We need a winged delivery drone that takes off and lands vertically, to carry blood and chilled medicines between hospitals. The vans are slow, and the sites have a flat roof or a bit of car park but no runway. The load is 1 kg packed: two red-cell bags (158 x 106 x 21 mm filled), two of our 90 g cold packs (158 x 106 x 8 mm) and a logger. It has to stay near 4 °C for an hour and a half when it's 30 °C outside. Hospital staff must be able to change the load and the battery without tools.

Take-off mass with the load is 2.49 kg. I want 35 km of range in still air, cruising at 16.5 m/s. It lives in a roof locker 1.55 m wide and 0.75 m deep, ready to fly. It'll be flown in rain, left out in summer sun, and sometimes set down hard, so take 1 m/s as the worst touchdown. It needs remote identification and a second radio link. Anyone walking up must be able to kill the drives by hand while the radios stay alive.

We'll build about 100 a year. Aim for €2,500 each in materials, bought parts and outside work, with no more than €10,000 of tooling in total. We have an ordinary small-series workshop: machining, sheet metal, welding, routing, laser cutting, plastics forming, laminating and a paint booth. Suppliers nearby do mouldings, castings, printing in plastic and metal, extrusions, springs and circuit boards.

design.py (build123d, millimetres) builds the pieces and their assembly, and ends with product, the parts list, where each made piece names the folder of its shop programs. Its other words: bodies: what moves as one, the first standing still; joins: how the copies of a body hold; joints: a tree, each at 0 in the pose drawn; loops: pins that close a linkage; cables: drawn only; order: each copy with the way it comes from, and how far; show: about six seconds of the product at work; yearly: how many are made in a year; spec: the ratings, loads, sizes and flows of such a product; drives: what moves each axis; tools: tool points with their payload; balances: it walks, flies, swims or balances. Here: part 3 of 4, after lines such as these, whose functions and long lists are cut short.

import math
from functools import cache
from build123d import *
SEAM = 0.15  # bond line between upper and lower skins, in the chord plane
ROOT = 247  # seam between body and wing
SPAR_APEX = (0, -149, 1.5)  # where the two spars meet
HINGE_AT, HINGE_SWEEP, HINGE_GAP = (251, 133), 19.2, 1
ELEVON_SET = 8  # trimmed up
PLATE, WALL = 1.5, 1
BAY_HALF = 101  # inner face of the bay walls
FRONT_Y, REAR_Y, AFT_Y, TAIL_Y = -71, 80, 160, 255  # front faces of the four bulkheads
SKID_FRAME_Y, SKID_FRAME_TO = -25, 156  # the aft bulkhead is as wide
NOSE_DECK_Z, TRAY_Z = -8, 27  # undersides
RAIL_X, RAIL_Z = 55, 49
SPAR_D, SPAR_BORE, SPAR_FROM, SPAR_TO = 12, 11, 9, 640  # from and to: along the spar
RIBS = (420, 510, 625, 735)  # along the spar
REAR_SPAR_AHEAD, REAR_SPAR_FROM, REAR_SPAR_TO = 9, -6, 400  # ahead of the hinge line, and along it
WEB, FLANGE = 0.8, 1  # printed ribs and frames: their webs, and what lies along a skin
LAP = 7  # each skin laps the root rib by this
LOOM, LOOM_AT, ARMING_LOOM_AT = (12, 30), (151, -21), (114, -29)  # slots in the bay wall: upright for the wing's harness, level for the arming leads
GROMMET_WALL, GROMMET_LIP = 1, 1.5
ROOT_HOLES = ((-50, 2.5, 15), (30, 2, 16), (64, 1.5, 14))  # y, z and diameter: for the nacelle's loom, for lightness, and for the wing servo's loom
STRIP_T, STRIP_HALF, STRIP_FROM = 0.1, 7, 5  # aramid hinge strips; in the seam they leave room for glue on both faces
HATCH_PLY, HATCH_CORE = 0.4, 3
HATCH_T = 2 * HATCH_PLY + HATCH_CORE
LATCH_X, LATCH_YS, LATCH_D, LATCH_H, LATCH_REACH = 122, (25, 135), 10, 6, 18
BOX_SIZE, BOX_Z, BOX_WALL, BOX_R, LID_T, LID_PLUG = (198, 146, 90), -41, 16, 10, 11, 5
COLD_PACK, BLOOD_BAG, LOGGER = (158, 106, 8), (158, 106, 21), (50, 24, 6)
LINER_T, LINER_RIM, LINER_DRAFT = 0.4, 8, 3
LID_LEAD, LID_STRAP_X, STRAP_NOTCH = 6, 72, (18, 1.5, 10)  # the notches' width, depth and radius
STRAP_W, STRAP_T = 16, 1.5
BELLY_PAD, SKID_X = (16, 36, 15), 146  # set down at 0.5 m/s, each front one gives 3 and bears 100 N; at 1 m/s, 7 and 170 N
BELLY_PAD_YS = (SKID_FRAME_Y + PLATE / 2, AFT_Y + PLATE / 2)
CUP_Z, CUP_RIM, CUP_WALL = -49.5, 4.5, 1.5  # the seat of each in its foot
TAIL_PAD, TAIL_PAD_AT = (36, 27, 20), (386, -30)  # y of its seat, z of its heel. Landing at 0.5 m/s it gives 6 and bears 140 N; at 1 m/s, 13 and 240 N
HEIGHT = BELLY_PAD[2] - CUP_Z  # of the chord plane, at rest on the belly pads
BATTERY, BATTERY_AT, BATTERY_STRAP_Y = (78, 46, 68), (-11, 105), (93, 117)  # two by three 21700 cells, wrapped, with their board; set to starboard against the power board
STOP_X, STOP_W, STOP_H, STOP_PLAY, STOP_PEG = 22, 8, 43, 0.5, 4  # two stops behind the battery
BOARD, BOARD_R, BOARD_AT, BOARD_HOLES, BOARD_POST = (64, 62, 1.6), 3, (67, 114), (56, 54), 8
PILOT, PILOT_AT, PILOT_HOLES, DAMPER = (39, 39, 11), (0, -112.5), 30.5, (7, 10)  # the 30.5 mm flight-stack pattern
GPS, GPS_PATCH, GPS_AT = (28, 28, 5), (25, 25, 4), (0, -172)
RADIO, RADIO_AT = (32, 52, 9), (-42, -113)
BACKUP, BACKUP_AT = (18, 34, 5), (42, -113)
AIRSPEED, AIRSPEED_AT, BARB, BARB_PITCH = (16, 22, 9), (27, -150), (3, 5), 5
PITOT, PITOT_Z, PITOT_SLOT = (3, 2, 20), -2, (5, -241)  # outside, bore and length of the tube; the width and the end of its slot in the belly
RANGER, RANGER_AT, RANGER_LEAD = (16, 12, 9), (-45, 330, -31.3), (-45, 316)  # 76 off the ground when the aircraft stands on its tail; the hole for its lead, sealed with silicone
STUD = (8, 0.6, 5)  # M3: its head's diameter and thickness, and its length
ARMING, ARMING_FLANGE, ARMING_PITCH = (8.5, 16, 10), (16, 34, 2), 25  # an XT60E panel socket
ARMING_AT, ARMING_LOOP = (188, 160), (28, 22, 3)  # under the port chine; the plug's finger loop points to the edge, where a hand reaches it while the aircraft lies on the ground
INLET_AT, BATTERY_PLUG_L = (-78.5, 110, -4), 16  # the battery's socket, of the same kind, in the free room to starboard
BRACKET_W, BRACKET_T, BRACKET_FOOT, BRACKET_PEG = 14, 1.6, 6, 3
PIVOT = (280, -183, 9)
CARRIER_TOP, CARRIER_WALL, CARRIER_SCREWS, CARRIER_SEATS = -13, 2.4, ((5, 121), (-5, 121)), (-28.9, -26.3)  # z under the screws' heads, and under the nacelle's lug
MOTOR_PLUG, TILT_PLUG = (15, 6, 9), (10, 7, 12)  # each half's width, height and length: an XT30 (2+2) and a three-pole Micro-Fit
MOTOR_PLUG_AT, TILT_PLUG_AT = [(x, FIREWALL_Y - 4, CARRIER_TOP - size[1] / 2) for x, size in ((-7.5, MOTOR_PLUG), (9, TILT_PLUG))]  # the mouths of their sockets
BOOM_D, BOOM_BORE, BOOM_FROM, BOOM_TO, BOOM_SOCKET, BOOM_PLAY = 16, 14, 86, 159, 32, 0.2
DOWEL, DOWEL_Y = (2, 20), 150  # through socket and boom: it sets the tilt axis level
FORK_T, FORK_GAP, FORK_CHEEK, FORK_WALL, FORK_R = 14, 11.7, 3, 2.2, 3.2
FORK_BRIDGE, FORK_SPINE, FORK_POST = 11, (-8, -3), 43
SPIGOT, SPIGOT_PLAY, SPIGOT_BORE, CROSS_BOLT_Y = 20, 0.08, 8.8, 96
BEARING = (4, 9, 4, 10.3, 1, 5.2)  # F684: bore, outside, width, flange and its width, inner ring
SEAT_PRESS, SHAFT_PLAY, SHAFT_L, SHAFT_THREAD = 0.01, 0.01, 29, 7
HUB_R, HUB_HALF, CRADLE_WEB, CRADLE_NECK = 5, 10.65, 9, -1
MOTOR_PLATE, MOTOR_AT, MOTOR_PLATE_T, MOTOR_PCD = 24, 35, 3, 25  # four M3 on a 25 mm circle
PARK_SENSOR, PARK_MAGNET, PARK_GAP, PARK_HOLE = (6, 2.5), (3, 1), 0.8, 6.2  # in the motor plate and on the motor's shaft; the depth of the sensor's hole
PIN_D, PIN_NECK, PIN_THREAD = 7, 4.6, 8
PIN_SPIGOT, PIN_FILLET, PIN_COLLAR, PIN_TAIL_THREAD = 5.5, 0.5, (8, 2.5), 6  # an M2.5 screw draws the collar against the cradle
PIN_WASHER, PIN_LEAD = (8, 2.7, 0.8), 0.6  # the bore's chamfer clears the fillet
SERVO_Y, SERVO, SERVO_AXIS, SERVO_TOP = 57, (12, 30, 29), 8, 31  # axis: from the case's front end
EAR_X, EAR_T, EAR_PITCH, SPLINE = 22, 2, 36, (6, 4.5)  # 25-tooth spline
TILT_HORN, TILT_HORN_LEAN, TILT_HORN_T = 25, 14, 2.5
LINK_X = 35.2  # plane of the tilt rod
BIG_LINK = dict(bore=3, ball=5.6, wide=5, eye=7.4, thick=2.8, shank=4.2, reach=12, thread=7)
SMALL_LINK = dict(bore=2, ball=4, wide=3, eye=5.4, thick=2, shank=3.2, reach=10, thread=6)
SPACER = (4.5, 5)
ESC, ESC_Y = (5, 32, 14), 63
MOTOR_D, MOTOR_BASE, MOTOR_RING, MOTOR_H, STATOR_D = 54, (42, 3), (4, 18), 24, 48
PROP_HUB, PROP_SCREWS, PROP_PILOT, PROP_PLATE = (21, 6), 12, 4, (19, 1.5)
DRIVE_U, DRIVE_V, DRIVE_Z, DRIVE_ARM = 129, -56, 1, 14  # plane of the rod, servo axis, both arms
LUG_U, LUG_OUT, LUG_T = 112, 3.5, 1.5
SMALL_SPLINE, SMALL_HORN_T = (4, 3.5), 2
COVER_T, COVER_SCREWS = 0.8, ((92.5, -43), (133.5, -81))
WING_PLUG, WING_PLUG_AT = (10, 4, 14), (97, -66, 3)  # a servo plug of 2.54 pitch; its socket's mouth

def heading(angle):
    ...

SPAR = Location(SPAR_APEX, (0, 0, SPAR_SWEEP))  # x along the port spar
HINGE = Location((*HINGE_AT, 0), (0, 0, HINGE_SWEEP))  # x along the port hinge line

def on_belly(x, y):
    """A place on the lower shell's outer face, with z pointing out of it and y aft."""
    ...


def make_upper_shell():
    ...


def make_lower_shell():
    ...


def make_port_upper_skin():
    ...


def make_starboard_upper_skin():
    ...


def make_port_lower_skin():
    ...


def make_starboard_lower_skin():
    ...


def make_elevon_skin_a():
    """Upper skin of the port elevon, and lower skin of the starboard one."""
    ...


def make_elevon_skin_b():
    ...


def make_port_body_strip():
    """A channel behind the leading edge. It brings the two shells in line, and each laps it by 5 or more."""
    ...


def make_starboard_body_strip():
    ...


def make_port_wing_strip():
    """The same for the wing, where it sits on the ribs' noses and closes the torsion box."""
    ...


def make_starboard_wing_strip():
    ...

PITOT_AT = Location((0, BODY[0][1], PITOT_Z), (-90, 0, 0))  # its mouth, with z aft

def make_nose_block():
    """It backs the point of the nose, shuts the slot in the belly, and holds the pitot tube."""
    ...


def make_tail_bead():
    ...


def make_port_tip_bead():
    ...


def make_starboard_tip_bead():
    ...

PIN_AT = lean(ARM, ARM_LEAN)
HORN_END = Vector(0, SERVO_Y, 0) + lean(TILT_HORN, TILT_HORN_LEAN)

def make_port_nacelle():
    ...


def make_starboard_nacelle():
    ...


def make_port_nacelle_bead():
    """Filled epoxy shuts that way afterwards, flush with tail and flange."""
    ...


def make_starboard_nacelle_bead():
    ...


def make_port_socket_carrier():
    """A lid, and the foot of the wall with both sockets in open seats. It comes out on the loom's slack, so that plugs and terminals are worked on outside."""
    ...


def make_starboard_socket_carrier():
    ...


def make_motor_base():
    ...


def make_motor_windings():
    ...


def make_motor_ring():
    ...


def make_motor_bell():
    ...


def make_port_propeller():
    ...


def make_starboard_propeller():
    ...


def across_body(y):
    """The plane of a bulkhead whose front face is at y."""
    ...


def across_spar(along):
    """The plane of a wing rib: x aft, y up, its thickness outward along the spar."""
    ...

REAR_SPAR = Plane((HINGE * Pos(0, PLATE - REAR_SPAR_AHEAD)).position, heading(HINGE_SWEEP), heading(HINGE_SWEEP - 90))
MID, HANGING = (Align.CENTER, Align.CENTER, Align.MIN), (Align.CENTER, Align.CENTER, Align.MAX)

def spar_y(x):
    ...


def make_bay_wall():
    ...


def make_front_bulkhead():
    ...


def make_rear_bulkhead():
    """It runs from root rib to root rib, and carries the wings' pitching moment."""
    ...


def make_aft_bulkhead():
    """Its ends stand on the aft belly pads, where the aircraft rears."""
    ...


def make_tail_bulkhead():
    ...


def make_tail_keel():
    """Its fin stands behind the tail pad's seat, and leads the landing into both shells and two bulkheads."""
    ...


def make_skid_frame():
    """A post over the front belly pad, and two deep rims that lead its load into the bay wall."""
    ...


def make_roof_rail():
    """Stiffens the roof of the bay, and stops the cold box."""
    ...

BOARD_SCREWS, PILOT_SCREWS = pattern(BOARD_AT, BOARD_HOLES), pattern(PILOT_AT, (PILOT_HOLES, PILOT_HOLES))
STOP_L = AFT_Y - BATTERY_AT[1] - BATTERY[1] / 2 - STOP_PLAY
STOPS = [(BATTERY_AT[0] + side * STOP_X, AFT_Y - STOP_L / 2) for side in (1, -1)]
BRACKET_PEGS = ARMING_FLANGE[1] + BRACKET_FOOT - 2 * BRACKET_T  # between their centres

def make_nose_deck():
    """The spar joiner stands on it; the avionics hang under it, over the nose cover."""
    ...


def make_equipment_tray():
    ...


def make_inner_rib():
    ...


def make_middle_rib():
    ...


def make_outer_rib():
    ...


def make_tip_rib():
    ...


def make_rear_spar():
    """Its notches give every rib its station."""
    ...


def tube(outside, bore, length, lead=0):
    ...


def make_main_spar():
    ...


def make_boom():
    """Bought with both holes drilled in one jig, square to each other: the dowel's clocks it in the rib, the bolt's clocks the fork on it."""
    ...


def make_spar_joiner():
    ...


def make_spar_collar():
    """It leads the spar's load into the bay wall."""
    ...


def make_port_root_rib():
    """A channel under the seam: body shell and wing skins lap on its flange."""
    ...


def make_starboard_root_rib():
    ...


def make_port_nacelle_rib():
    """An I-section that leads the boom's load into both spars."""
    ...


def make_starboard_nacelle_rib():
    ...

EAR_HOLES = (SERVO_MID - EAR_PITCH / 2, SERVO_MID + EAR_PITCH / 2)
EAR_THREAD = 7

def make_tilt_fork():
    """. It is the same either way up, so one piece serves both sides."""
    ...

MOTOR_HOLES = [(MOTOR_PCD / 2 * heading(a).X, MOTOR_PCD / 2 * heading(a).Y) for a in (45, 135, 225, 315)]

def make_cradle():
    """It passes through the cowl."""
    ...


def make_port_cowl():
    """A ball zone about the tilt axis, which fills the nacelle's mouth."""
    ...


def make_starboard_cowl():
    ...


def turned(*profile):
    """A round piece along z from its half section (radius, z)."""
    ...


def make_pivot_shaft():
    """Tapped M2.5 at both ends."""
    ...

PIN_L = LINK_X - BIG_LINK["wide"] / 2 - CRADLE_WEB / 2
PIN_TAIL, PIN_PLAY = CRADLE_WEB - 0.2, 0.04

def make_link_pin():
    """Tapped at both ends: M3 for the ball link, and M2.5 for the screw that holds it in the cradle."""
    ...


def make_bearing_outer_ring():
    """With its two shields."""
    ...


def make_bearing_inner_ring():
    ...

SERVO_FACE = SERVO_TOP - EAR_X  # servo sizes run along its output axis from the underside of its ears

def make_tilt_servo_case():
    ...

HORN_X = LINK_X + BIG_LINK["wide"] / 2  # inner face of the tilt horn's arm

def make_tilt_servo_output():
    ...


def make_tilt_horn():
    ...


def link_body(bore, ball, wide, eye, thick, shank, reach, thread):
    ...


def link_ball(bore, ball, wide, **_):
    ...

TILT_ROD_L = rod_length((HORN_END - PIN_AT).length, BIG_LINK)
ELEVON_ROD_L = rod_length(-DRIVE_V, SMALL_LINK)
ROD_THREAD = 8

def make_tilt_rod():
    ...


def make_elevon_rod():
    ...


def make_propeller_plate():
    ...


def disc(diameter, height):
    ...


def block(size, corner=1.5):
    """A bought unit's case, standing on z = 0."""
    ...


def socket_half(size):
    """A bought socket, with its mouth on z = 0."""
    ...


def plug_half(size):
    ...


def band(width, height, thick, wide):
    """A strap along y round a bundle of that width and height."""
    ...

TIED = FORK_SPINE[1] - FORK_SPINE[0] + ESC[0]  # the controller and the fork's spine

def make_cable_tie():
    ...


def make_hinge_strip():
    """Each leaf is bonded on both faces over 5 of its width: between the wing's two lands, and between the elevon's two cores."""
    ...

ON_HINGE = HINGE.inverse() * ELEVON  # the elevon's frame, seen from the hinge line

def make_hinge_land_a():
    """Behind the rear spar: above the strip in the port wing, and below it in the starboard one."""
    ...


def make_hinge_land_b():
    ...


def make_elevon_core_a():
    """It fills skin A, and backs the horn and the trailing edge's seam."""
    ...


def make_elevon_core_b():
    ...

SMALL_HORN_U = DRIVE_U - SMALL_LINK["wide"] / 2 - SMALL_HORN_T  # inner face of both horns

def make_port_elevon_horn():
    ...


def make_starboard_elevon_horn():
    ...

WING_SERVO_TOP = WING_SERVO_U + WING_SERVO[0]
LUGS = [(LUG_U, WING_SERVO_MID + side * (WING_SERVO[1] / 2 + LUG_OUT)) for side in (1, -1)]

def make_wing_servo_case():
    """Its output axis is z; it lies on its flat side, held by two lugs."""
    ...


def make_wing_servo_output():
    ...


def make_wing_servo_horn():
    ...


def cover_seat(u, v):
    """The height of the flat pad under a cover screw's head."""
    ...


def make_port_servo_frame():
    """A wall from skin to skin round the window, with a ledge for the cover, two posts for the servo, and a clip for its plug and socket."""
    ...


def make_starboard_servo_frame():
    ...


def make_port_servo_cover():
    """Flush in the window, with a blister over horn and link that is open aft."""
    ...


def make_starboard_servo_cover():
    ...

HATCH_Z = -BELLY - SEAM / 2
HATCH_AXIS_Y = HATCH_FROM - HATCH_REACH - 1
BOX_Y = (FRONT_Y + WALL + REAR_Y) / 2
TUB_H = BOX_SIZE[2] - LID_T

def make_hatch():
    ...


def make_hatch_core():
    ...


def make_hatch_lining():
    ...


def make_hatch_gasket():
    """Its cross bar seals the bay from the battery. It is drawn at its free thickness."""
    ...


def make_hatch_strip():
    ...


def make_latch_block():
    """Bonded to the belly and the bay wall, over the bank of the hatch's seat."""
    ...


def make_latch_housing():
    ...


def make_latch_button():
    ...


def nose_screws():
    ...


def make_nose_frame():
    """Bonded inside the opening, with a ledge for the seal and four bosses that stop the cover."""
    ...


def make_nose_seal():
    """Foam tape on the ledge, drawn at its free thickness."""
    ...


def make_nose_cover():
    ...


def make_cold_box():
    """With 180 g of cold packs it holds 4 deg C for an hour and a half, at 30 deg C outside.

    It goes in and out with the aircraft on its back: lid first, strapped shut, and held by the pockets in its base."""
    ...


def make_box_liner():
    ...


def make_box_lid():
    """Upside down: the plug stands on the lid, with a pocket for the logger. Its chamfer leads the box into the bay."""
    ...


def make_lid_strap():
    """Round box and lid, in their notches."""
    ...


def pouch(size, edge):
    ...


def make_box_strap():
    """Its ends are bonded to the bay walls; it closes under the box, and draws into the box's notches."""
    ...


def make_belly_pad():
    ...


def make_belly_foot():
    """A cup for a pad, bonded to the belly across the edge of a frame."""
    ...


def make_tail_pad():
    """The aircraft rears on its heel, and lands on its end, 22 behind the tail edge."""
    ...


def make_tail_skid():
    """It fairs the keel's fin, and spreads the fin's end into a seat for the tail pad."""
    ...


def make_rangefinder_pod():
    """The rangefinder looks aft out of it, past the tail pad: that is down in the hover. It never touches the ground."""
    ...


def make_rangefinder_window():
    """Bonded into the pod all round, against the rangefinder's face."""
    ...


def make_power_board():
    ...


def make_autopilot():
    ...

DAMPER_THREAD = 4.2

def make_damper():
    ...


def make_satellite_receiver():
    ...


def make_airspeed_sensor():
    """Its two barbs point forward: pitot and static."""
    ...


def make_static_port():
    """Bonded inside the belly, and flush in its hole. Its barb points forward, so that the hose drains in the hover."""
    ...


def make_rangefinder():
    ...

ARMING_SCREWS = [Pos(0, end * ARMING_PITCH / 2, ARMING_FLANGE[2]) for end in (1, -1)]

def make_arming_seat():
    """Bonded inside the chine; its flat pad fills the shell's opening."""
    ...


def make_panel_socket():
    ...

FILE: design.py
def make_arming_plug():
    with BuildPart() as plug:
        with BuildSketch():
            RectangleRounded(*ARMING[:2], 2)
        extrude(amount=8)
        with BuildSketch():
            RectangleRounded(ARMING[0] - 1.96, ARMING[1] - 1.96, 1)
        extrude(amount=-6.8)
        with BuildSketch(Plane.XY.offset(8)):  # the loop, which takes a finger
            with Locations((1 - ARMING_LOOP[0] / 2, 0)):
                RectangleRounded(*ARMING_LOOP[:2], 8)
                RectangleRounded(ARMING_LOOP[0] - 2 * ARMING_LOOP[2], ARMING_LOOP[1] - 2 * ARMING_LOOP[2], 8 - ARMING_LOOP[2], mode=Mode.SUBTRACT)
        extrude(amount=-ARMING_LOOP[2])
    return plug.part


def make_battery_bracket():
    """Pegged under the tray, it holds the battery's socket toward the hatch, with 18 or more of room for the fingers on all four sides of the plug."""
    half, high = ARMING_FLANGE[1] / 2, TRAY_Z - INLET_AT[2] - 0.1
    with BuildPart() as bracket:
        with BuildSketch(Plane.YZ):
            Polygon((0, 0), (half, 0), (half, high - BRACKET_T), (half + BRACKET_FOOT - BRACKET_T, high - BRACKET_T), (half + BRACKET_FOOT - BRACKET_T, high),
                    (half - BRACKET_T, high), (half - BRACKET_T, BRACKET_T), (0, BRACKET_T), align=None)
            mirror(about=Plane.YZ)
        extrude(amount=BRACKET_W / 2, both=True)
        with BuildSketch():  # the screws' bosses
            SlotCenterToCenter(ARMING_PITCH, 6.4, rotation=90)
        extrude(amount=5.5)
        with BuildSketch():
            RectangleRounded(ARMING[0] + 0.6, ARMING[1] + 0.6, 2)
            with GridLocations(0, ARMING_PITCH, 1, 2):
                Circle(0.85)
        extrude(amount=8, mode=Mode.SUBTRACT)
        with BuildSketch(Plane.XY.offset(high)):
            with GridLocations(0, BRACKET_PEGS, 1, 2):
                Circle(BRACKET_PEG / 2)
        extrude(amount=PLATE)
    return bracket.part


def make_battery_plug():
    """An XT60 with its cap, and grooves for finger and thumb."""
    with BuildPart() as plug:
        add(block((*ARMING[:2], BATTERY_PLUG_L), 2))
        with BuildSketch():
            RectangleRounded(ARMING[0] - 1.96, ARMING[1] - 1.96, 1)
        extrude(amount=-6.8)
        with BuildSketch(Plane.XZ):
            with Locations((0, BATTERY_PLUG_L - 6)):
                with GridLocations(ARMING[0], 2.5, 2, 4):
                    Circle(0.6)
        extrude(amount=ARMING[1], both=True, mode=Mode.SUBTRACT)
    return plug.part


def make_battery():
    return block(BATTERY, 0.5)


def make_battery_strap():
    return band(BATTERY[0], BATTERY[2] + PLATE, STRAP_T, STRAP_W)


def make_battery_stop():
    """Between battery and aft bulkhead, pegged in the tray: in the hover, and at a landing, the battery stands on two of them."""
    half = STOP_L / 2
    with BuildPart() as stop:
        with BuildSketch(Plane.YZ) as side:
            Polygon((-half, 5 - STOP_H), (3 - half, -STOP_H), (half - 0.1, -STOP_H), (half - 0.1, -0.1), (-half, -0.1), align=None)
        extrude(amount=STOP_W / 2, both=True)
        with BuildSketch(Plane.YZ.offset(WEB / 2), Plane.YZ.offset(-WEB / 2 - STOP_W)):
            add(side.sketch_local)
            offset(amount=-1)
        extrude(amount=STOP_W, mode=Mode.SUBTRACT)
        with Locations(Location((0, 0, -STOP_H / 2), (0, 90, 0))):
            Cylinder(half - 6, STOP_W, mode=Mode.SUBTRACT)
        with Locations((0, 0, -0.5)):
            Cylinder(STOP_PEG / 2, PLATE + 0.5, align=MID)
    return stop.part


def grommet(width, length, sheet):
    """For a round or oblong hole in a sheet that stands on z = 0."""
    with BuildPart() as ring:
        for z, high, grow, mode in ((-1, 1, GROMMET_LIP, Mode.ADD), (0, sheet, 0, Mode.ADD), (sheet, 1, GROMMET_LIP, Mode.ADD), (-1, sheet + 2, -GROMMET_WALL, Mode.SUBTRACT)):
            with BuildSketch(Plane.XY.offset(z)):
                if length > width:
                    SlotOverall(length + 2 * grow, width + 2 * grow)
                else:
                    Circle(width / 2 + grow)
            extrude(amount=high, mode=mode)
    return ring.part


def make_loom_grommet():
    return grommet(*LOOM, WALL)


def make_root_grommet():
    return grommet(ROOT_HOLES[0][2], ROOT_HOLES[0][2], WEB)


# ================================================================ standard parts
def button_screw(size, length):
    """ISO 7380."""
    head, high, key = {2.5: (4.7, 1.4, 1.5), 3: (5.7, 1.65, 2)}[size]
    with BuildPart() as screw:
        with BuildSketch(Plane.XZ):
            with BuildLine():
                side = Polyline((0.22 * head, high), (0, high), (0, -length), (size / 2 - 0.3, -length), (size / 2, 0.3 - length), (size / 2, 0), (head / 2, 0), (head / 2, 0.25))
                RadiusArc(side @ 1, side @ 0, -0.55 * head)
            make_face()
        revolve(axis=Axis.Z)
        with BuildSketch(Plane.XY.offset(0.35 * high)):
            RegularPolygon(key / 2, 6, major_radius=False)
        extrude(amount=high, mode=Mode.SUBTRACT)
    return screw.part


def pan_screw(size, length, head, high, point=0.25):
    """ISO 7045, or with a long point a tapping screw."""
    with BuildPart() as screw:
        add(turned((0, -length), (max(size / 2 - point, 0.2), -length), (size / 2, point - length), (size / 2, 0), (head / 2, 0), (head / 2, 0.5 * high), (0.3 * head, high), (0, high)))
        with Locations((0, 0, high)):
            Box(0.5 * head, 0.5, 1.2 * high, mode=Mode.SUBTRACT)
            Box(0.5, 0.5 * head, 1.2 * high, mode=Mode.SUBTRACT)
    return screw.part


def dowel(diameter, length):
    """ISO 2338."""
    r = diameter / 2
    return turned((0, 0), (r - 0.1, 0), (r, 0.35), (r, length - 0.35), (r - 0.1, length), (0, length))


def make_stack_stud():
    """Its flat head is bonded on the plywood, so that nothing under the closed shell can turn or drop."""
    head, high, length = STUD
    return turned((0, -length), (1.2, -length), (1.5, 0.3 - length), (1.5, 0), (head / 2, 0), (head / 2, high), (0, high))


def nut(size, flats, high, collar=0):
    with BuildPart() as piece:
        with BuildSketch():
            RegularPolygon(flats / 2, 6, major_radius=False)
        extrude(amount=high)
        if collar:
            Cylinder(flats / 2 - 0.2, high + collar, align=MID)
        Cylinder(size / 2, 20, mode=Mode.SUBTRACT)
    return piece.part


# ================================================================ places: copy 1 of a pair is the port one
def opposite(place):
    """The same place on the starboard side."""
    plane = Plane(place)
    origin, x, z = plane.origin, plane.x_dir, plane.z_dir
    return Location(Plane((-origin.X, origin.Y, origin.Z), (x.X, -x.Y, -x.Z), (-z.X, z.Y, z.Z)))


def pair(piece, *places):
    return [place * piece for place in (*places, *map(opposite, places))]


def turned_over(piece, place, thickness=0):
    """A pair of which the starboard one lies on its other face."""
    return [place * piece, opposite(place) * Pos(0, 0, thickness) * Rot(0, 180, 0) * piece]


def keyed_alike(piece, place):
    """A pair of plugs or sockets. The starboard one is turned half round, as its loom is mirrored: on both sides the same core lies at the key."""
    return [place * piece, opposite(place) * Rot(0, 0, 180) * piece]


def rod_ends(start, end, axis):
    """The places of two ball links that face each other, and of the rod between them."""
    way = (end - start).normalized()
    return [Location(Plane(at, along.cross(axis), axis)) for at, along in ((start, way), (end, -way))], Location(Plane((start + end) / 2, axis, way))


AIRCRAFT = Pos(0, 0, HEIGHT)
OVER, OUTBOARD, INBOARD = Rot(0, 180, 0), Rot(0, 90, 0), Rot(0, -90, 0)
UPPER = Pos(0, 0, SEAM / 2)
LOWER = OVER * UPPER
WING_AT = AIRCRAFT * HINGE
TRIMMED = WING_AT * Rot(ELEVON_SET, 0, 0)
ELEVON_AT = TRIMMED * ON_HINGE
NACELLE = AIRCRAFT * Pos(*PIVOT)
MOTOR = NACELLE * Pos(0, -MOTOR_AT, 0) * Rot(90, 0, 0)
PROPELLER = MOTOR * Pos(0, 0, MOTOR_H)
CLAMP = PROPELLER * Pos(0, 0, PROP_HUB[1])
JOURNALS = [NACELLE * way * Pos(0, 0, HUB_HALF) for way in (OUTBOARD, INBOARD)]
TILT_SERVO = NACELLE * Pos(EAR_X, SERVO_Y, 0) * OUTBOARD
TILT_OUTPUT = TILT_SERVO * Pos(0, 0, SERVO_FACE) * Rot(0, 0, 90 + TILT_HORN_LEAN)

TILT_LINKS, TILT_ROD = rod_ends(*[(NACELLE * Pos(LINK_X, p.Y, p.Z)).position for p in (PIN_AT, HORN_END)], Vector(1, 0, 0))
WING_SERVO_AT = WING_AT * Pos(WING_SERVO_TOP, DRIVE_V, DRIVE_Z) * OUTBOARD
WING_OUTPUT = WING_SERVO_AT * Rot(0, 0, ELEVON_SET - 90)
ELEVON_LINKS, ELEVON_ROD = rod_ends((TRIMMED * Pos(DRIVE_U, 0, -DRIVE_ARM)).position,
                                    (WING_OUTPUT * Pos(0, DRIVE_ARM, DRIVE_U - WING_SERVO_TOP)).position, heading(HINGE_SWEEP))
BIG_HALF, SMALL_HALF = BIG_LINK["wide"] / 2, SMALL_LINK["wide"] / 2
MOTOR_SOCKET, TILT_SOCKET = (NACELLE * Pos(*at) * Rot(90, 0, 0) for at in (MOTOR_PLUG_AT, TILT_PLUG_AT))
WING_SOCKET = WING_AT * Pos(*WING_PLUG_AT) * Rot(-90, 0, 0)
PIN_SEAT = NACELLE * Pos(-CRADLE_WEB / 2, PIN_AT.Y, PIN_AT.Z) * INBOARD
BELLY_AT = AIRCRAFT * Pos(0, 0, HATCH_Z)
LATCHES = [BELLY_AT * Pos(LATCH_X, y) for y in LATCH_YS]
ARMING_PLACE = AIRCRAFT * on_belly(*ARMING_AT)
DECK = AIRCRAFT * Pos(0, 0, NOSE_DECK_Z)
PORT_WALL, STARBOARD_WALL = (AIRCRAFT * Location(Plane.YZ.offset(x)) for x in (BAY_HALF, -BAY_HALF - WALL))
BOX = AIRCRAFT * Pos(0, BOX_Y, BOX_Z)
PACKED = BOX * Pos(0, 0, BOX_WALL + LINER_T)
TRAY = AIRCRAFT * Pos(0, 0, TRAY_Z)
BOARD_PLACE = TRAY * Pos(*BOARD_AT, -BOARD_POST) * OVER
INLET = AIRCRAFT * Pos(*INLET_AT) * OVER
STACK_STUDS = [TRAY * Pos(x, y, PLATE) for x, y in BOARD_SCREWS] + [DECK * Pos(x, y, PLATE) for x, y in PILOT_SCREWS]
STACK_SCREWS = ([TRAY * Pos(x, y, -BOARD_POST - BOARD[2]) * OVER for x, y in BOARD_SCREWS]
                + [DECK * Pos(x, y, -DAMPER[1] - BOARD[2]) * OVER for x, y in PILOT_SCREWS])

if __name__ == "__main__":
    m2 = {length: pan_screw(2, length, 4, 1.6) for length in (5, 6, 8)}
    m3 = {length: button_screw(3, length) for length in (5, 6, 8, 12, 16)}
    tapping = pan_screw(2.2, 6.5, 4.2, 1.83, 0.9)
    assembly = Compound(children=[
        AIRCRAFT * UPPER * make_upper_shell(),  # Upper shell-1
        AIRCRAFT * LOWER * make_lower_shell(),  # Lower shell-1
        AIRCRAFT * UPPER * make_port_upper_skin(),  # Port upper skin-1
        AIRCRAFT * UPPER * make_starboard_upper_skin(),  # Starboard upper skin-1
        AIRCRAFT * LOWER * make_port_lower_skin(),  # Port lower skin-1
        AIRCRAFT * LOWER * make_starboard_lower_skin(),  # Starboard lower skin-1
        AIRCRAFT * make_port_body_strip(),  # Port body strip-1
        AIRCRAFT * make_starboard_body_strip(),  # Starboard body strip-1
        AIRCRAFT * make_port_wing_strip(),  # Port wing strip-1
        AIRCRAFT * make_starboard_wing_strip(),  # Starboard wing strip-1
        AIRCRAFT * make_nose_block(),  # Nose block-1
        AIRCRAFT * make_tail_bead(),  # Tail bead-1
        AIRCRAFT * make_port_tip_bead(),  # Port tip bead-1
        AIRCRAFT * make_starboard_tip_bead(),  # Starboard tip bead-1
        *[place * make_bay_wall() for place in (PORT_WALL, STARBOARD_WALL)],  # Bay wall
        AIRCRAFT * Location(across_body(FRONT_Y)) * make_front_bulkhead(),  # Front bulkhead-1
        AIRCRAFT * Location(across_body(REAR_Y)) * make_rear_bulkhead(),  # Rear bulkhead-1
        AIRCRAFT * Location(across_body(AFT_Y)) * make_aft_bulkhead(),  # Aft bulkhead-1
        AIRCRAFT * Location(across_body(TAIL_Y)) * make_tail_bulkhead(),  # Tail bulkhead-1
        *[AIRCRAFT * Location(Plane.YZ.offset(x - PLATE / 2)) * make_roof_rail() for x in (RAIL_X, -RAIL_X)],  # Roof rail
        DECK * make_nose_deck(),  # Nose deck-1
        TRAY * make_equipment_tray(),  # Equipment tray-1
        AIRCRAFT * Location(Plane.YZ.offset(-PLATE / 2)) * make_tail_keel(),  # Tail keel-1
        *turned_over(make_skid_frame(), AIRCRAFT * Location(across_body(SKID_FRAME_Y)), PLATE),  # Skid frame
        AIRCRAFT * make_spar_joiner(),  # Spar joiner-1
        *pair(make_main_spar(), AIRCRAFT * SPAR * Pos(SPAR_FROM, 0) * OUTBOARD),  # Main spar
        *turned_over(make_spar_collar(), AIRCRAFT * Pos(BAY_HALF + WALL, spar_y(BAY_HALF + WALL), SPAR_APEX[2])),  # Spar collar
        AIRCRAFT * make_port_root_rib(),  # Port root rib-1
        AIRCRAFT * make_starboard_root_rib(),  # Starboard root rib-1
        AIRCRAFT * make_port_nacelle_rib(),  # Port nacelle rib-1
        AIRCRAFT * make_starboard_nacelle_rib(),  # Starboard nacelle rib-1
        *turned_over(make_inner_rib(), AIRCRAFT * Location(across_spar(RIBS[0])), PLATE),  # Inner rib
        *turned_over(make_middle_rib(), AIRCRAFT * Location(across_spar(RIBS[1])), PLATE),  # Middle rib
        *turned_over(make_outer_rib(), AIRCRAFT * Location(across_spar(RIBS[2])), PLATE),  # Outer rib
        *turned_over(make_tip_rib(), AIRCRAFT * Location(across_spar(RIBS[3])), PLATE),  # Tip rib
        *turned_over(make_rear_spar(), AIRCRAFT * Location(REAR_SPAR), PLATE),  # Rear spar
        *pair(make_boom(), NACELLE * Pos(0, BOOM_FROM, 0) * Rot(-90, 0, 0)),  # Boom
        *pair(dowel(*DOWEL), NACELLE * Pos(-DOWEL[1] / 2, DOWEL_Y, 0) * OUTBOARD),  # Boom dowel
        NACELLE * make_port_nacelle(),  # Port nacelle-1
        opposite(NACELLE) * make_starboard_nacelle(),  # Starboard nacelle-1
        NACELLE * make_port_nacelle_bead(),  # Port nacelle bead-1
        opposite(NACELLE) * make_starboard_nacelle_bead(),  # Starboard nacelle bead-1
        NACELLE * make_port_socket_carrier(),  # Port socket carrier-1
        opposite(NACELLE) * make_starboard_socket_carrier(),  # Starboard socket carrier-1
        *pair(tapping, *[NACELLE * Pos(x, y, CARRIER_SEATS[0]) * OVER for x, y in CARRIER_SCREWS]),  # Carrier screw
        *keyed_alike(socket_half(MOTOR_PLUG), MOTOR_SOCKET),  # Motor socket
        *keyed_alike(plug_half(MOTOR_PLUG), MOTOR_SOCKET),  # Motor plug
        *keyed_alike(socket_half(TILT_PLUG), TILT_SOCKET),  # Tilt socket
        *keyed_alike(plug_half(TILT_PLUG), TILT_SOCKET),  # Tilt plug
        *turned_over(make_tilt_fork(), NACELLE),  # Tilt fork
        *pair(m3[16], NACELLE * Pos(0, CROSS_BOLT_Y, -BOOM_D / 2) * OVER),  # Cross bolt
        *pair(make_bearing_outer_ring(), *JOURNALS),  # Bearing outer ring
        *pair(make_bearing_inner_ring(), *JOURNALS),  # Bearing inner ring
        *pair(make_cradle(), NACELLE),  # Cradle
        *pair(make_pivot_shaft(), NACELLE * OUTBOARD),  # Pivot shaft
        *pair(tube(6, 2.7, 0.5), *[place * Pos(0, 0, BEARING[2]) for place in JOURNALS]),  # Pivot washer
        *pair(button_screw(2.5, 6), *[place * Pos(0, 0, BEARING[2] + 0.5) for place in JOURNALS]),  # Pivot screw
        NACELLE * make_port_cowl(),  # Port cowl-1
        opposite(NACELLE) * make_starboard_cowl(),  # Starboard cowl-1
        *pair(make_link_pin(), NACELLE * Pos(CRADLE_WEB / 2, PIN_AT.Y, PIN_AT.Z) * OUTBOARD),  # Link pin
        *pair(tube(*PIN_WASHER), PIN_SEAT),  # Pin washer
        *pair(button_screw(2.5, 6), PIN_SEAT * Pos(0, 0, PIN_WASHER[2])),  # Pin screw
        *pair(disc(PARK_SENSOR[0] - 0.1, PARK_SENSOR[1]), MOTOR * Pos(0, 0, -PARK_GAP) * OVER),  # Parking sensor
        *pair(disc(*PARK_MAGNET), MOTOR),  # Parking magnet
        *pair(make_motor_base(), MOTOR),  # Motor base
        *pair(make_motor_windings(), MOTOR),  # Motor stator
        *pair(make_motor_ring(), MOTOR),  # Motor magnet ring
        *pair(make_motor_bell(), MOTOR),  # Motor bell
        *pair(m3[8], *[MOTOR * Pos(x, y, -MOTOR_PLATE_T) * OVER for x, y in MOTOR_HOLES]),  # Motor screw
        PROPELLER * make_port_propeller(),  # Port propeller-1
        opposite(PROPELLER) * make_starboard_propeller(),  # Starboard propeller-1
        *pair(make_propeller_plate(), CLAMP),  # Propeller plate
        *pair(m3[12], *[CLAMP * Pos(side * PROP_SCREWS / 2, 0, PROP_PLATE[1]) for side in (1, -1)]),  # Propeller screw
        *pair(block(ESC, 0.5), NACELLE * Pos(FORK_SPINE[0] - ESC[0] / 2, ESC_Y, -ESC[2] / 2)),  # Speed controller
        *pair(make_cable_tie(), NACELLE * Pos(FORK_SPINE[1] - TIED / 2, ESC_Y, 0)),  # Cable tie
        *pair(make_tilt_servo_case(), TILT_SERVO),  # Tilt servo case
        *pair(make_tilt_servo_output(), TILT_OUTPUT),  # Tilt servo output
        *pair(m2[8], *[NACELLE * Pos(EAR_X + EAR_T, y, 0) * OUTBOARD for y in EAR_HOLES]),  # Tilt servo screw
        *pair(make_tilt_horn(), TILT_OUTPUT),  # Tilt horn
        *pair(m3[6], TILT_OUTPUT * Pos(0, 0, HORN_X - SERVO_TOP)),  # Tilt horn screw
        *pair(link_body(**BIG_LINK), *TILT_LINKS),  # Tilt link
        *pair(link_ball(**BIG_LINK), *TILT_LINKS),  # Tilt link ball
        *pair(make_tilt_rod(), TILT_ROD),  # Tilt rod
        *pair(tube(SPACER[0], 3.2, SPACER[1]), TILT_LINKS[0] * Pos(0, 0, BIG_HALF)),  # Link spacer
        *pair(m3[16], TILT_LINKS[0] * Pos(0, 0, BIG_HALF + SPACER[1])),  # Link pin screw
        *pair(m3[12], TILT_LINKS[1] * OVER * Pos(0, 0, BIG_HALF)),  # Tilt link screw
        *pair(nut(3, 5.5, 2.4, 1.6), TILT_LINKS[1] * Pos(0, 0, BIG_HALF + TILT_HORN_T)),  # Tilt link nut
        *[place * make_elevon_skin_a() for place in (ELEVON_AT * UPPER, opposite(ELEVON_AT * LOWER))],  # Elevon skin A
        *[place * make_elevon_skin_b() for place in (ELEVON_AT * LOWER, opposite(ELEVON_AT * UPPER))],  # Elevon skin B
        *[place * make_elevon_core_a() for place in (ELEVON_AT * UPPER, opposite(ELEVON_AT * LOWER))],  # Elevon core A
        *[place * make_elevon_core_b() for place in (ELEVON_AT * LOWER, opposite(ELEVON_AT * UPPER))],  # Elevon core B
        *[place * make_hinge_land_a() for place in (WING_AT * UPPER, opposite(WING_AT * LOWER))],  # Hinge land A
        *[place * make_hinge_land_b() for place in (WING_AT * LOWER, opposite(WING_AT * UPPER))],  # Hinge land B
        TRIMMED * make_port_elevon_horn(),  # Port elevon horn-1
        opposite(TRIMMED) * make_starboard_elevon_horn(),  # Starboard elevon horn-1
        *pair(make_hinge_strip(), WING_AT * Pos(STRIP_FROM + REAR_SPAR_TO / 2, 0)),  # Hinge strip
        WING_AT * make_port_servo_frame(),  # Port servo frame-1
        opposite(WING_AT) * make_starboard_servo_frame(),  # Starboard servo frame-1
        WING_AT * make_port_servo_cover(),  # Port servo cover-1
        opposite(WING_AT) * make_starboard_servo_cover(),  # Starboard servo cover-1
        *pair(tapping, *[WING_AT * Pos(u, v, cover_seat(u, v)) * OVER for u, v in COVER_SCREWS]),  # Cover screw
        *keyed_alike(socket_half(WING_PLUG), WING_SOCKET),  # Wing socket
        *keyed_alike(plug_half(WING_PLUG), WING_SOCKET),  # Wing plug
        *pair(make_wing_servo_case(), WING_SERVO_AT),  # Wing servo case
        *pair(make_wing_servo_output(), WING_OUTPUT),  # Wing servo output
        *pair(tapping, *[WING_AT * Pos(u, v, DRIVE_Z - LUG_T / 2) * OVER for u, v in LUGS]),  # Wing servo screw
        *pair(make_wing_servo_horn(), WING_OUTPUT),  # Wing horn
        *pair(m2[6], WING_OUTPUT * Pos(0, 0, DRIVE_U - SMALL_HALF - WING_SERVO_TOP)),  # Wing horn screw
        *pair(link_body(**SMALL_LINK), *ELEVON_LINKS),  # Elevon link
        *pair(link_ball(**SMALL_LINK), *ELEVON_LINKS),  # Elevon link ball
        *pair(make_elevon_rod(), ELEVON_ROD),  # Elevon rod
        *pair(m2[8], ELEVON_LINKS[0] * Pos(0, 0, SMALL_HALF)),  # Elevon link screw
        *pair(nut(2, 4, 1.6), ELEVON_LINKS[0] * OVER * Pos(0, 0, SMALL_HALF + SMALL_HORN_T)),  # Elevon link nut
        *pair(m2[5], ELEVON_LINKS[1] * Pos(0, 0, SMALL_HALF)),  # Wing link screw
        *pair(make_belly_foot(), *[AIRCRAFT * Pos(SKID_X, y, CUP_Z) for y in BELLY_PAD_YS]),  # Belly foot
        *pair(make_belly_pad(), *[Pos(SKID_X, y) for y in BELLY_PAD_YS]),  # Belly pad
        AIRCRAFT * make_tail_skid(),  # Tail skid-1
        AIRCRAFT * Pos(0, *TAIL_PAD_AT) * make_tail_pad(),  # Tail pad-1
        BELLY_AT * make_hatch(),  # Hatch-1
        BELLY_AT * Pos(0, 0, HATCH_PLY) * make_hatch_core(),  # Hatch core-1
        BELLY_AT * Pos(0, 0, HATCH_PLY + HATCH_CORE) * make_hatch_lining(),  # Hatch lining-1
        BELLY_AT * Pos(0, 0, HATCH_T) * make_hatch_gasket(),  # Hatch gasket-1
        BELLY_AT * Pos(0, HATCH_AXIS_Y) * make_hatch_strip(),  # Hatch strip-1
        *[place * make_latch_block() for place in (*LATCHES, *(opposite(latch) * Rot(0, 0, 180) for latch in LATCHES))],  # Latch block
        *pair(make_latch_housing(), *LATCHES),  # Latch housing
        *pair(make_latch_button(), *[latch * Rot(0, 0, 90) for latch in LATCHES]),  # Latch button
        AIRCRAFT * make_nose_frame(),  # Nose frame-1
        AIRCRAFT * make_nose_seal(),  # Nose seal-1
        AIRCRAFT * make_nose_cover(),  # Nose cover-1
        *[AIRCRAFT * place * tapping for place in nose_screws()],  # Nose screw
        BOX * make_cold_box(),  # Cold box-1
        BOX * Pos(0, 0, TUB_H + LINER_T) * OVER * make_box_liner(),  # Box liner-1
        BOX * Pos(0, 0, BOX_SIZE[2]) * OVER * make_box_lid(),  # Box lid-1
        *pair(make_lid_strap(), BOX * Pos(LID_STRAP_X, 0)),  # Lid strap
        BOX * Pos(0, 0, TUB_H + LINER_T - LID_PLUG + LOGGER[2]) * OVER * block(LOGGER, 5),  # Temperature logger-1
        *[PACKED * Pos(0, 0, z) * pouch(COLD_PACK, 2.8) for z in (0, COLD_PACK[2] + 2 * BLOOD_BAG[2])],  # Cold pack
        *[PACKED * Pos(0, 0, COLD_PACK[2] + z) * pouch(BLOOD_BAG, 8) for z in (0, BLOOD_BAG[2])],  # Blood bag
        AIRCRAFT * Pos(0, BOX_Y) * make_box_strap(),  # Box strap-1
        TRAY * Pos(*BATTERY_AT) * OVER * make_battery(),  # Battery-1
        *[TRAY * Pos(BATTERY_AT[0], y, (PLATE - BATTERY[2]) / 2) * make_battery_strap() for y in BATTERY_STRAP_Y],  # Battery strap
        *[TRAY * Pos(*at) * make_battery_stop() for at in STOPS],  # Battery stop
        INLET * OVER * make_battery_bracket(),  # Battery bracket-1
        INLET * make_panel_socket(),  # Battery socket-1
        *[INLET * place * tapping for place in ARMING_SCREWS],  # Battery screw
        INLET * Pos(0, 0, ARMING_FLANGE[2]) * make_battery_plug(),  # Battery plug-1
        BOARD_PLACE * make_power_board(),  # Power board-1
        *[TRAY * Pos(x, y, -BOARD_POST) * nut(3, 5.5, BOARD_POST) for x, y in BOARD_SCREWS],  # Board spacer
        DECK * Pos(*PILOT_AT, -DAMPER[1]) * OVER * make_autopilot(),  # Autopilot-1
        *[DECK * Pos(x, y, -DAMPER[1]) * make_damper() for x, y in PILOT_SCREWS],  # Damper
        *[place * make_stack_stud() for place in STACK_STUDS],  # Stack stud
        *[place * m3[5] for place in STACK_SCREWS],  # Stack screw
        DECK * Pos(*GPS_AT) * make_satellite_receiver(),  # Satellite receiver-1
        DECK * Pos(*BACKUP_AT) * OVER * block(BACKUP),  # Backup radio-1
        DECK * Pos(*RADIO_AT) * OVER * block(RADIO),  # Data radio-1
        DECK * Pos(*AIRSPEED_AT) * OVER * make_airspeed_sensor(),  # Airspeed sensor-1
        AIRCRAFT * PITOT_AT * tube(*PITOT),  # Pitot tube-1
        AIRCRAFT * make_static_port(),  # Static port-1
        AIRCRAFT * make_rangefinder_pod(),  # Rangefinder pod-1
        AIRCRAFT * Pos(*RANGER_AT) * make_rangefinder(),  # Rangefinder-1
        AIRCRAFT * Pos(*RANGER_AT) * Pos(0, RANGER[1] / 2, RANGER[2] / 2) * Rot(-90, 0, 0) * make_rangefinder_window(),  # Rangefinder window-1
        AIRCRAFT * make_arming_seat(),  # Arming seat-1
        ARMING_PLACE * make_panel_socket(),  # Arming socket-1
        *[ARMING_PLACE * place * tapping for place in ARMING_SCREWS],  # Arming screw
        ARMING_PLACE * Pos(0, 0, ARMING_FLANGE[2]) * make_arming_plug(),  # Arming plug-1
        *[place * make_loom_grommet() for place in (*(wall * Pos(*LOOM_AT) * Rot(0, 0, 90) for wall in (PORT_WALL, STARBOARD_WALL)), PORT_WALL * Pos(*ARMING_LOOM_AT))],  # Loom grommet
        *pair(make_root_grommet(), AIRCRAFT * Pos(ROOT - LAP, *ROOT_HOLES[0][:2]) * OUTBOARD),  # Root grommet
    ])


# ================================================================ product
CARBON, BLACK, SATIN = "#3b3c3f", "black plastic", "#1d1e20 paint"
SIDES = ("Port", "Starboard")
UP, DOWN, AFT, AHEAD = Vector(0, 0, 1), Vector(0, 0, -1), Vector(0, 1, 0), Vector(0, -1, 0)


def made(material, finish, *names, **more):
    return {name: {"folder": name.lower().replace(" ", "_"), "material": material, "finish": finish, **more} for name in names}


def handed(*names):
    return [f"{side} {name}" for name in names for side in SIDES]


def bought(name, material, finish, grams, **more):
    return {"bought": name, "material": material, "finish": finish, "grams": grams, **more}


def standard(name, *pieces, finish="stainless steel"):
    return {piece: {"bought": name, "finish": finish} for piece in pieces}


def thread(d, start, end, male=False):
    return {"male": male, "d": d, "pitch": {2: 0.4, 2.5: 0.45, 3: 0.5}[d], "from": list(start), "to": list(end)}


def rod_threads(d, length):
    return [thread(d, (0, 0, end * length / 2), (0, 0, end * (length / 2 - ROD_THREAD)), True) for end in (1, -1)]


def link_thread(link):
    return [thread(link["bore"], (0, link["reach"], 0), (0, link["reach"] - link["thread"], 0))]


ROTOR_MOTOR = "brushless outrunner motor 5006, 300 rpm/V, 22.2 V 400 W"
TILT_DRIVE = "digital servo 12 mm, steel gears, 7.4 V, 1.2 N m, 0.07 s per 60 deg, 3.5 A at stall, 180 deg travel"
WING_DRIVE = "digital wing servo 8 mm, steel gears, 7.4 V, 0.5 N m, 0.12 s per 60 deg, 0.9 A at stall"
TILT_BEARING = "flanged ball bearing F684-2Z, 4 x 9 x 4"
LATCH = "miniature turn-button latch with detent"
FILLER = "epoxy resin filled with glass microballoons"

pieces = {
    **made("ASA", f"{CARBON} plastic", "Upper shell", "Lower shell", *handed("upper skin", "lower skin"), "Elevon skin A", "Elevon skin B"),
    **made("plywood", "birch", "Bay wall", "Front bulkhead", "Rear bulkhead", "Aft bulkhead", "Tail bulkhead", "Roof rail", "Nose deck", "Equipment tray",
           "Tail keel", "Skid frame", "Hatch lining", "Inner rib", "Middle rib", "Outer rib", "Tip rib", "Rear spar"),
    **made("plywood", f"{CARBON} paint", "Hatch"),
    **made("PA12", "grey plastic", "Spar joiner", "Spar collar", "Latch block", "Nose frame", "Arming seat", "Battery stop", "Battery bracket",
           *handed("root rib", "nacelle rib", "servo frame", "body strip", "wing strip")),
    **made("PA12", f"{CARBON} paint", *handed("nacelle", "cowl", "socket carrier", "servo cover", "elevon horn"), "Nose cover", "Nose block", "Static port",
           "Belly foot", "Tail skid", "Rangefinder pod"),
    **made("aluminium 6061-T6", SATIN, "Cradle", "Propeller plate"),
    **made("aluminium 6061-T6", SATIN, "Tilt fork",
           threads=[*[thread(3, (0, CROSS_BOLT_Y, wall * FORK_T / 2), (0, CROSS_BOLT_Y, wall * SPIGOT_BORE / 2)) for wall in (1, -1)],
                    *[thread(2, (EAR_X, y, 0), (EAR_X - EAR_THREAD, y, 0)) for y in EAR_HOLES]]),
    **made("aluminium 7075-T6", SATIN, "Link pin",
           threads=[thread(3, (0, 0, PIN_L), (0, 0, PIN_L - PIN_THREAD)), thread(2.5, (0, 0, -PIN_TAIL), (0, 0, PIN_TAIL_THREAD - PIN_TAIL))]),
    **made("stainless steel 303", "stainless steel", "Pivot shaft",
           threads=[thread(2.5, (0, 0, end * SHAFT_L / 2), (0, 0, end * (SHAFT_L / 2 - SHAFT_THREAD))) for end in (1, -1)]),
    **made("stainless steel 304", "stainless steel", "Tilt rod", threads=rod_threads(3, TILT_ROD_L)),
    **made("stainless steel 304", "stainless steel", "Elevon rod", threads=rod_threads(2, ELEVON_ROD_L)),
    **made("foam", "black rubber", "Hatch gasket"),
    **made("foam", "white plastic", "Cold box", "Box lid", "Hatch core"),  # rigid foams: expanded polypropylene for the box, PMI for cores and lands
    **made("foam", BLACK, "Elevon core A", "Elevon core B", "Hinge land A", "Hinge land B"),
    **made("PETG", "white plastic", "Box liner"),
    **made("FR4", "green plastic", "Power board"),
    **made("foam", "black rubber", "Belly pad", "Tail pad"),  # closed-cell EVA
    **made("acrylic", "clear", "Rangefinder window"),
    "Main spar": bought("carbon fibre tube 12 x 11, roll-wrapped", "carbon fibre", BLACK, 18),
    "Boom": bought("carbon fibre tube 16 x 14, roll-wrapped, cut and cross-drilled", "carbon fibre", BLACK, 5.3),
    "Hinge strip": bought("aramid hinge tape 14 x 0.1", "fabric", BLACK, 1, flexible=True),
    "Tail bead": bought(FILLER, "epoxy", BLACK, 3.6),
    **{name: bought(FILLER, "epoxy", BLACK, 0.55) for name in handed("tip bead")},
    **{name: bought(FILLER, "epoxy", f"{CARBON} paint", 0.06) for name in handed("nacelle bead")},
    "Nose seal": bought("closed-cell foam sealing tape 2.5 x 1", "foam", "black rubber", 0.15),
    "Hatch strip": bought("aramid hinge tape 14 x 0.1", "fabric", BLACK, 0.5, flexible=True),
    "Motor base": bought(ROTOR_MOTOR, "aluminium", SATIN, 12, threads=[thread(3, (x, y, 0), (x, y, 6)) for x, y in MOTOR_HOLES]),
    "Motor stator": bought(ROTOR_MOTOR, "copper", "#2e1a10 paint", 48),
    "Motor magnet ring": bought(ROTOR_MOTOR, "steel", "steel", 27),
    "Motor bell": bought(ROTOR_MOTOR, "aluminium", "#0d1d33 paint", 13,
                         threads=[thread(3, (x, 0, MOTOR_H), (x, 0, MOTOR_H - 5.5)) for x in (PROP_SCREWS / 2, -PROP_SCREWS / 2)]),
    "Port propeller": bought("carbon propeller 17 x 10, left-hand", "carbon fibre", "#232426 plastic", 24),
    "Starboard propeller": bought("carbon propeller 17 x 10, right-hand", "carbon fibre", "#232426 plastic", 24),
    "Speed controller": bought("brushless speed controller 30 A, 25.2 V, with propeller parking and current limits (set to 15 A from the battery, 19 A in the motor), coated against rain",
                               "FR4", BLACK, 7),
    "Parking sensor": bought("potted Hall angle sensor 6 x 2.5, 5 V 0.03 W", "FR4", BLACK, 0.15),
    "Parking magnet": bought("neodymium magnet 3 x 1, magnetised across its diameter", "steel", "steel", 0.05),
    "Motor socket": bought("XT30 (2+2) socket, 15 A, 30 A peak", "PA6", BLACK, 1.3),
    "Motor plug": bought("XT30 (2+2) plug, 15 A, 30 A peak", "PA6", BLACK, 1.3),
    "Tilt socket": bought("Micro-Fit socket, 3 poles, 5 A", "PA6", BLACK, 0.8),

    "Tilt plug": bought("Micro-Fit plug, 3 poles, 5 A", "PA6", BLACK, 0.8),
    "Wing socket": bought("servo lead socket, 3 poles, 3 A", "PA6", BLACK, 0.5),
    "Wing plug": bought("servo lead plug, 3 poles, 3 A", "PA6", BLACK, 0.4),
    "Tilt servo case": bought(TILT_DRIVE, "aluminium", "aluminium", 26),
    "Tilt servo output": bought(TILT_DRIVE, "steel", "steel", 2, threads=[thread(3, (0, 0, SPLINE[1]), (0, 0, SPLINE[1] - 6))]),
    "Tilt horn": bought("aluminium servo horn, 25 teeth, 25 mm, M3", "aluminium", "#b3261e paint", 2,
                        threads=[thread(3, (0, TILT_HORN, HORN_X - SERVO_TOP), (0, TILT_HORN, HORN_X - SERVO_TOP + TILT_HORN_T))]),
    "Wing servo case": bought(WING_DRIVE, "aluminium", SATIN, 9),
    "Wing servo output": bought(WING_DRIVE, "steel", "steel", 0.6, threads=[thread(2, (0, 0, SMALL_SPLINE[1]), (0, 0, SMALL_SPLINE[1] - 5))]),
    "Wing horn": bought("aluminium servo horn, 25 teeth, 14 mm, M2", "aluminium", "aluminium", 0.7,
                        threads=[thread(2, (0, DRIVE_ARM, SMALL_HORN_U - WING_SERVO_TOP), (0, DRIVE_ARM, SMALL_HORN_U - WING_SERVO_TOP + SMALL_HORN_T))]),
    "Tilt link": bought("ball link M3", "aluminium", "aluminium", 0.4, threads=link_thread(BIG_LINK)),
    "Tilt link ball": bought("ball link M3", "steel", "blackened steel", 0.4),
    "Elevon link": bought("ball link M2", "PA6", BLACK, 0.1, threads=link_thread(SMALL_LINK)),
    "Elevon link ball": bought("ball link M2", "steel", "steel", 0.15),
    "Bearing outer ring": bought(TILT_BEARING, "steel", "steel", 0.85),
    "Bearing inner ring": bought(TILT_BEARING, "steel", "steel", 0.25),
    "Link spacer": bought("aluminium spacer 3.2 x 4.5 x 5", "aluminium", SATIN, 0.1),
    "Pin washer": bought("large washer DIN 9021, 2.7 x 8 x 0.8", "stainless steel", "stainless steel", 0.28),
    "Board spacer": bought("aluminium hexagon spacer M3 x 8, threaded, 5.5 across flats", "aluminium", "plain aluminium", 0.42, threads=[thread(3, (0, 0, 0), (0, 0, BOARD_POST))]),
    "Stack stud": bought("bonding stud M3 x 5, flat head 8 x 0.6", "stainless steel", "stainless steel", 0.48, threads=[thread(3, (0, 0, -STUD[2]), (0, 0, 0), True)]),
    "Damper": bought("rubber vibration mount 7 x 10, M3 both ends", "rubber", "black rubber", 0.7,
                     threads=[thread(3, (0, 0, 0), (0, 0, DAMPER_THREAD)), thread(3, (0, 0, DAMPER[1]), (0, 0, DAMPER[1] - DAMPER_THREAD))]),
    "Cable tie": bought("cable tie 2.5 x 100, nylon, 80 N", "pa66", BLACK, 0.3, flexible=True),
    "Battery strap": bought("hook-and-loop strap 16 x 340", "fabric", BLACK, 3, flexible=True),
    "Lid strap": bought("hook-and-loop strap 16 x 520", "fabric", BLACK, 5, flexible=True),
    "Box strap": bought("hook-and-loop strap 16 x 360", "fabric", BLACK, 4, flexible=True),
    "Latch housing": bought(LATCH, "PA6", BLACK, 0.8),
    "Latch button": bought(LATCH, "PA6", BLACK, 0.5),
    "Loom grommet": bought("oblong rubber grommet, for a 12 x 30 slot in 1 sheet", "rubber", "black rubber", 0.6),
    "Root grommet": bought("rubber grommet, for a 15 hole in 1 sheet", "rubber", "black rubber", 0.35),
    "Battery": bought("lithium-ion battery 6S1P 21700, 22.2 V 4.2 Ah, 45 A, with protection and thermistor", "lithium cell", "#27406b plastic", 445),
    "Autopilot": bought("autopilot 5 V 2 W with gyroscopes and accelerometers", "FR4", BLACK, 18),
    "Satellite receiver": bought("satellite receiver with compass, 5 V 0.3 W", "FR4", "#c9b99a plastic", 14),
    "Data radio": bought("cellular data modem with remote identification, 5 V 2 W", "FR4", BLACK, 16),
    "Backup radio": bought("915 MHz radio, 5 V 0.5 W", "FR4", BLACK, 4),
    "Airspeed sensor": bought("airspeed and altitude sensor with pitot and static barbs, 5 V 0.05 W", "FR4", BLACK, 5),
    "Pitot tube": bought("aluminium tube 3 x 2, 20 long, black anodised", "aluminium", SATIN, 0.2),
    "Rangefinder": bought("laser rangefinder 8 m, 5 V 0.2 W", "ABS", BLACK, 2),
    **{name: bought("XT60 panel socket, 60 A", "PA6", "yellow plastic", 4) for name in ("Arming socket", "Battery socket")},
    "Battery plug": bought("XT60 plug with cap, 60 A", "PA6", "yellow plastic", 3.5),
    "Arming plug": bought("XT60 arming plug with finger loop, 60 A", "PA6", "yellow plastic", 5),
    "Temperature logger": bought("sealed single-use temperature logger", "ABS", "blue plastic", 9),
    "Cold pack": bought("phase-change cold pack, 4 deg C, 100 ml", "HDPE", "#8fc3e8 plastic", 90),
    "Blood bag": bought("red cell bag, 250 ml", "PVC", "#6e1016 plastic", 280, prop=True),
    **standard("ISO7380 M3x5", "Stack screw"),
    **standard("ISO7380 M3x6", "Tilt horn screw"),
    **standard("ISO7380 M3x8", "Motor screw"),
    **standard("ISO7380 M3x12", "Tilt link screw", "Propeller screw", finish="blackened steel"),
    **standard("ISO7380 M3x16", "Cross bolt"),
    **standard("ISO7380 M3x16", "Link pin screw", finish="blackened steel"),
    **standard("ISO2338 2x20", "Boom dowel"),
    **standard("ISO7380 M2.5x6", "Pivot screw", "Pin screw"),
    **standard("ISO7089 M2.5", "Pivot washer"),
    **standard("ISO7045 M2x5", "Wing link screw"),
    **standard("ISO7045 M2x6", "Wing horn screw"),
    **standard("ISO7045 M2x8", "Tilt servo screw", "Elevon link screw"),
    **standard("ISO10511 M3", "Tilt link nut", finish="blackened steel"),
    **standard("ISO4032 M2", "Elevon link nut"),
    **standard("TAPPING 2.2x6.5", "Wing servo screw", "Cover screw", "Nose screw", "Arming screw", "Battery screw", "Carrier screw"),
}


def xyz(point):
    return [round(value, 3) + 0.0 for value in (point.position if isinstance(point, Location) else Vector(point))]


def numbered(name, count, first=1):
    return [f"{name}-{k}" for k in range(first, first + count)]


def put(copies, way=None, travel=20, **more):
    step = {"put": [copies] if isinstance(copies, str) else copies, **more}
    return {**step, "from": xyz(way), "travel": travel} if way else step


def group(name, steps, way, travel):
    return [{"group": name, "steps": steps}, put(f"@{name}", way, travel)]


def glued(copy, *others):
    return [[copy, other, "glue"] for other in others]


class Side:
    """Names, points and directions on one side of the aircraft, from those on the port side."""

    def __init__(self, index):
        self.index, self.name, self.sign = index, SIDES[index].lower(), 1 - 2 * index

    def __call__(self, name):
        own = f"{SIDES[self.index]} {name.lower()}"
        return f"{own}-1" if own in pieces else f"{name}-{self.index + 1}"

    def each(self, *names):
        return [self(name) for name in names]

    def all(self, name, count):
        return numbered(name, count, self.index * count + 1)

    def layers(self, name):
        """The upper and the lower one of two mirrored pieces."""
        return self.each(f"{name} A", f"{name} B")[::self.sign]

    def at(self, point):
        x, y, z = xyz(point)
        return Vector(self.sign * x, y, z)

    def hinge(self, name, on, moves, at, axis, **more):
        """Its sense is the same on both sides: the axis is mirrored and turned round."""
        on = on if on == "airframe" else f"{self.name} {on}"
        return {"name": f"{self.name} {name}", "type": "hinge", "on": on, "moves": f"{self.name} {moves}", "at": xyz(self.at(at)), "axis": xyz(self.at(axis) * self.sign), **more}


BOTH = Side(0), Side(1)
TILT_AXIS, HINGE_AXIS = Vector(-1, 0, 0), heading(HINGE_SWEEP)
WING_RIBS = ("Root rib", "Nacelle rib", "Inner rib", "Middle rib", "Outer rib")
BULKHEADS = ["Front bulkhead-1", "Rear bulkhead-1", "Aft bulkhead-1", "Tail bulkhead-1"]
AVIONICS = ["Satellite receiver-1", "Backup radio-1", "Data radio-1"]
LATCH_NAMES = ("front latch", "rear latch")
STUDS, POSTS = numbered("Stack stud", 8), numbered("Board spacer", 4) + numbered("Damper", 4)
PACKING = ["Cold pack-1", "Blood bag-1", "Blood bag-2", "Cold pack-2"]
bodies, joins, joints, loops, drives = {"airframe": [], "hatch": ["Hatch-1", "Hatch core-1", "Hatch lining-1", "Hatch gasket-1"]}, [], [], [], []
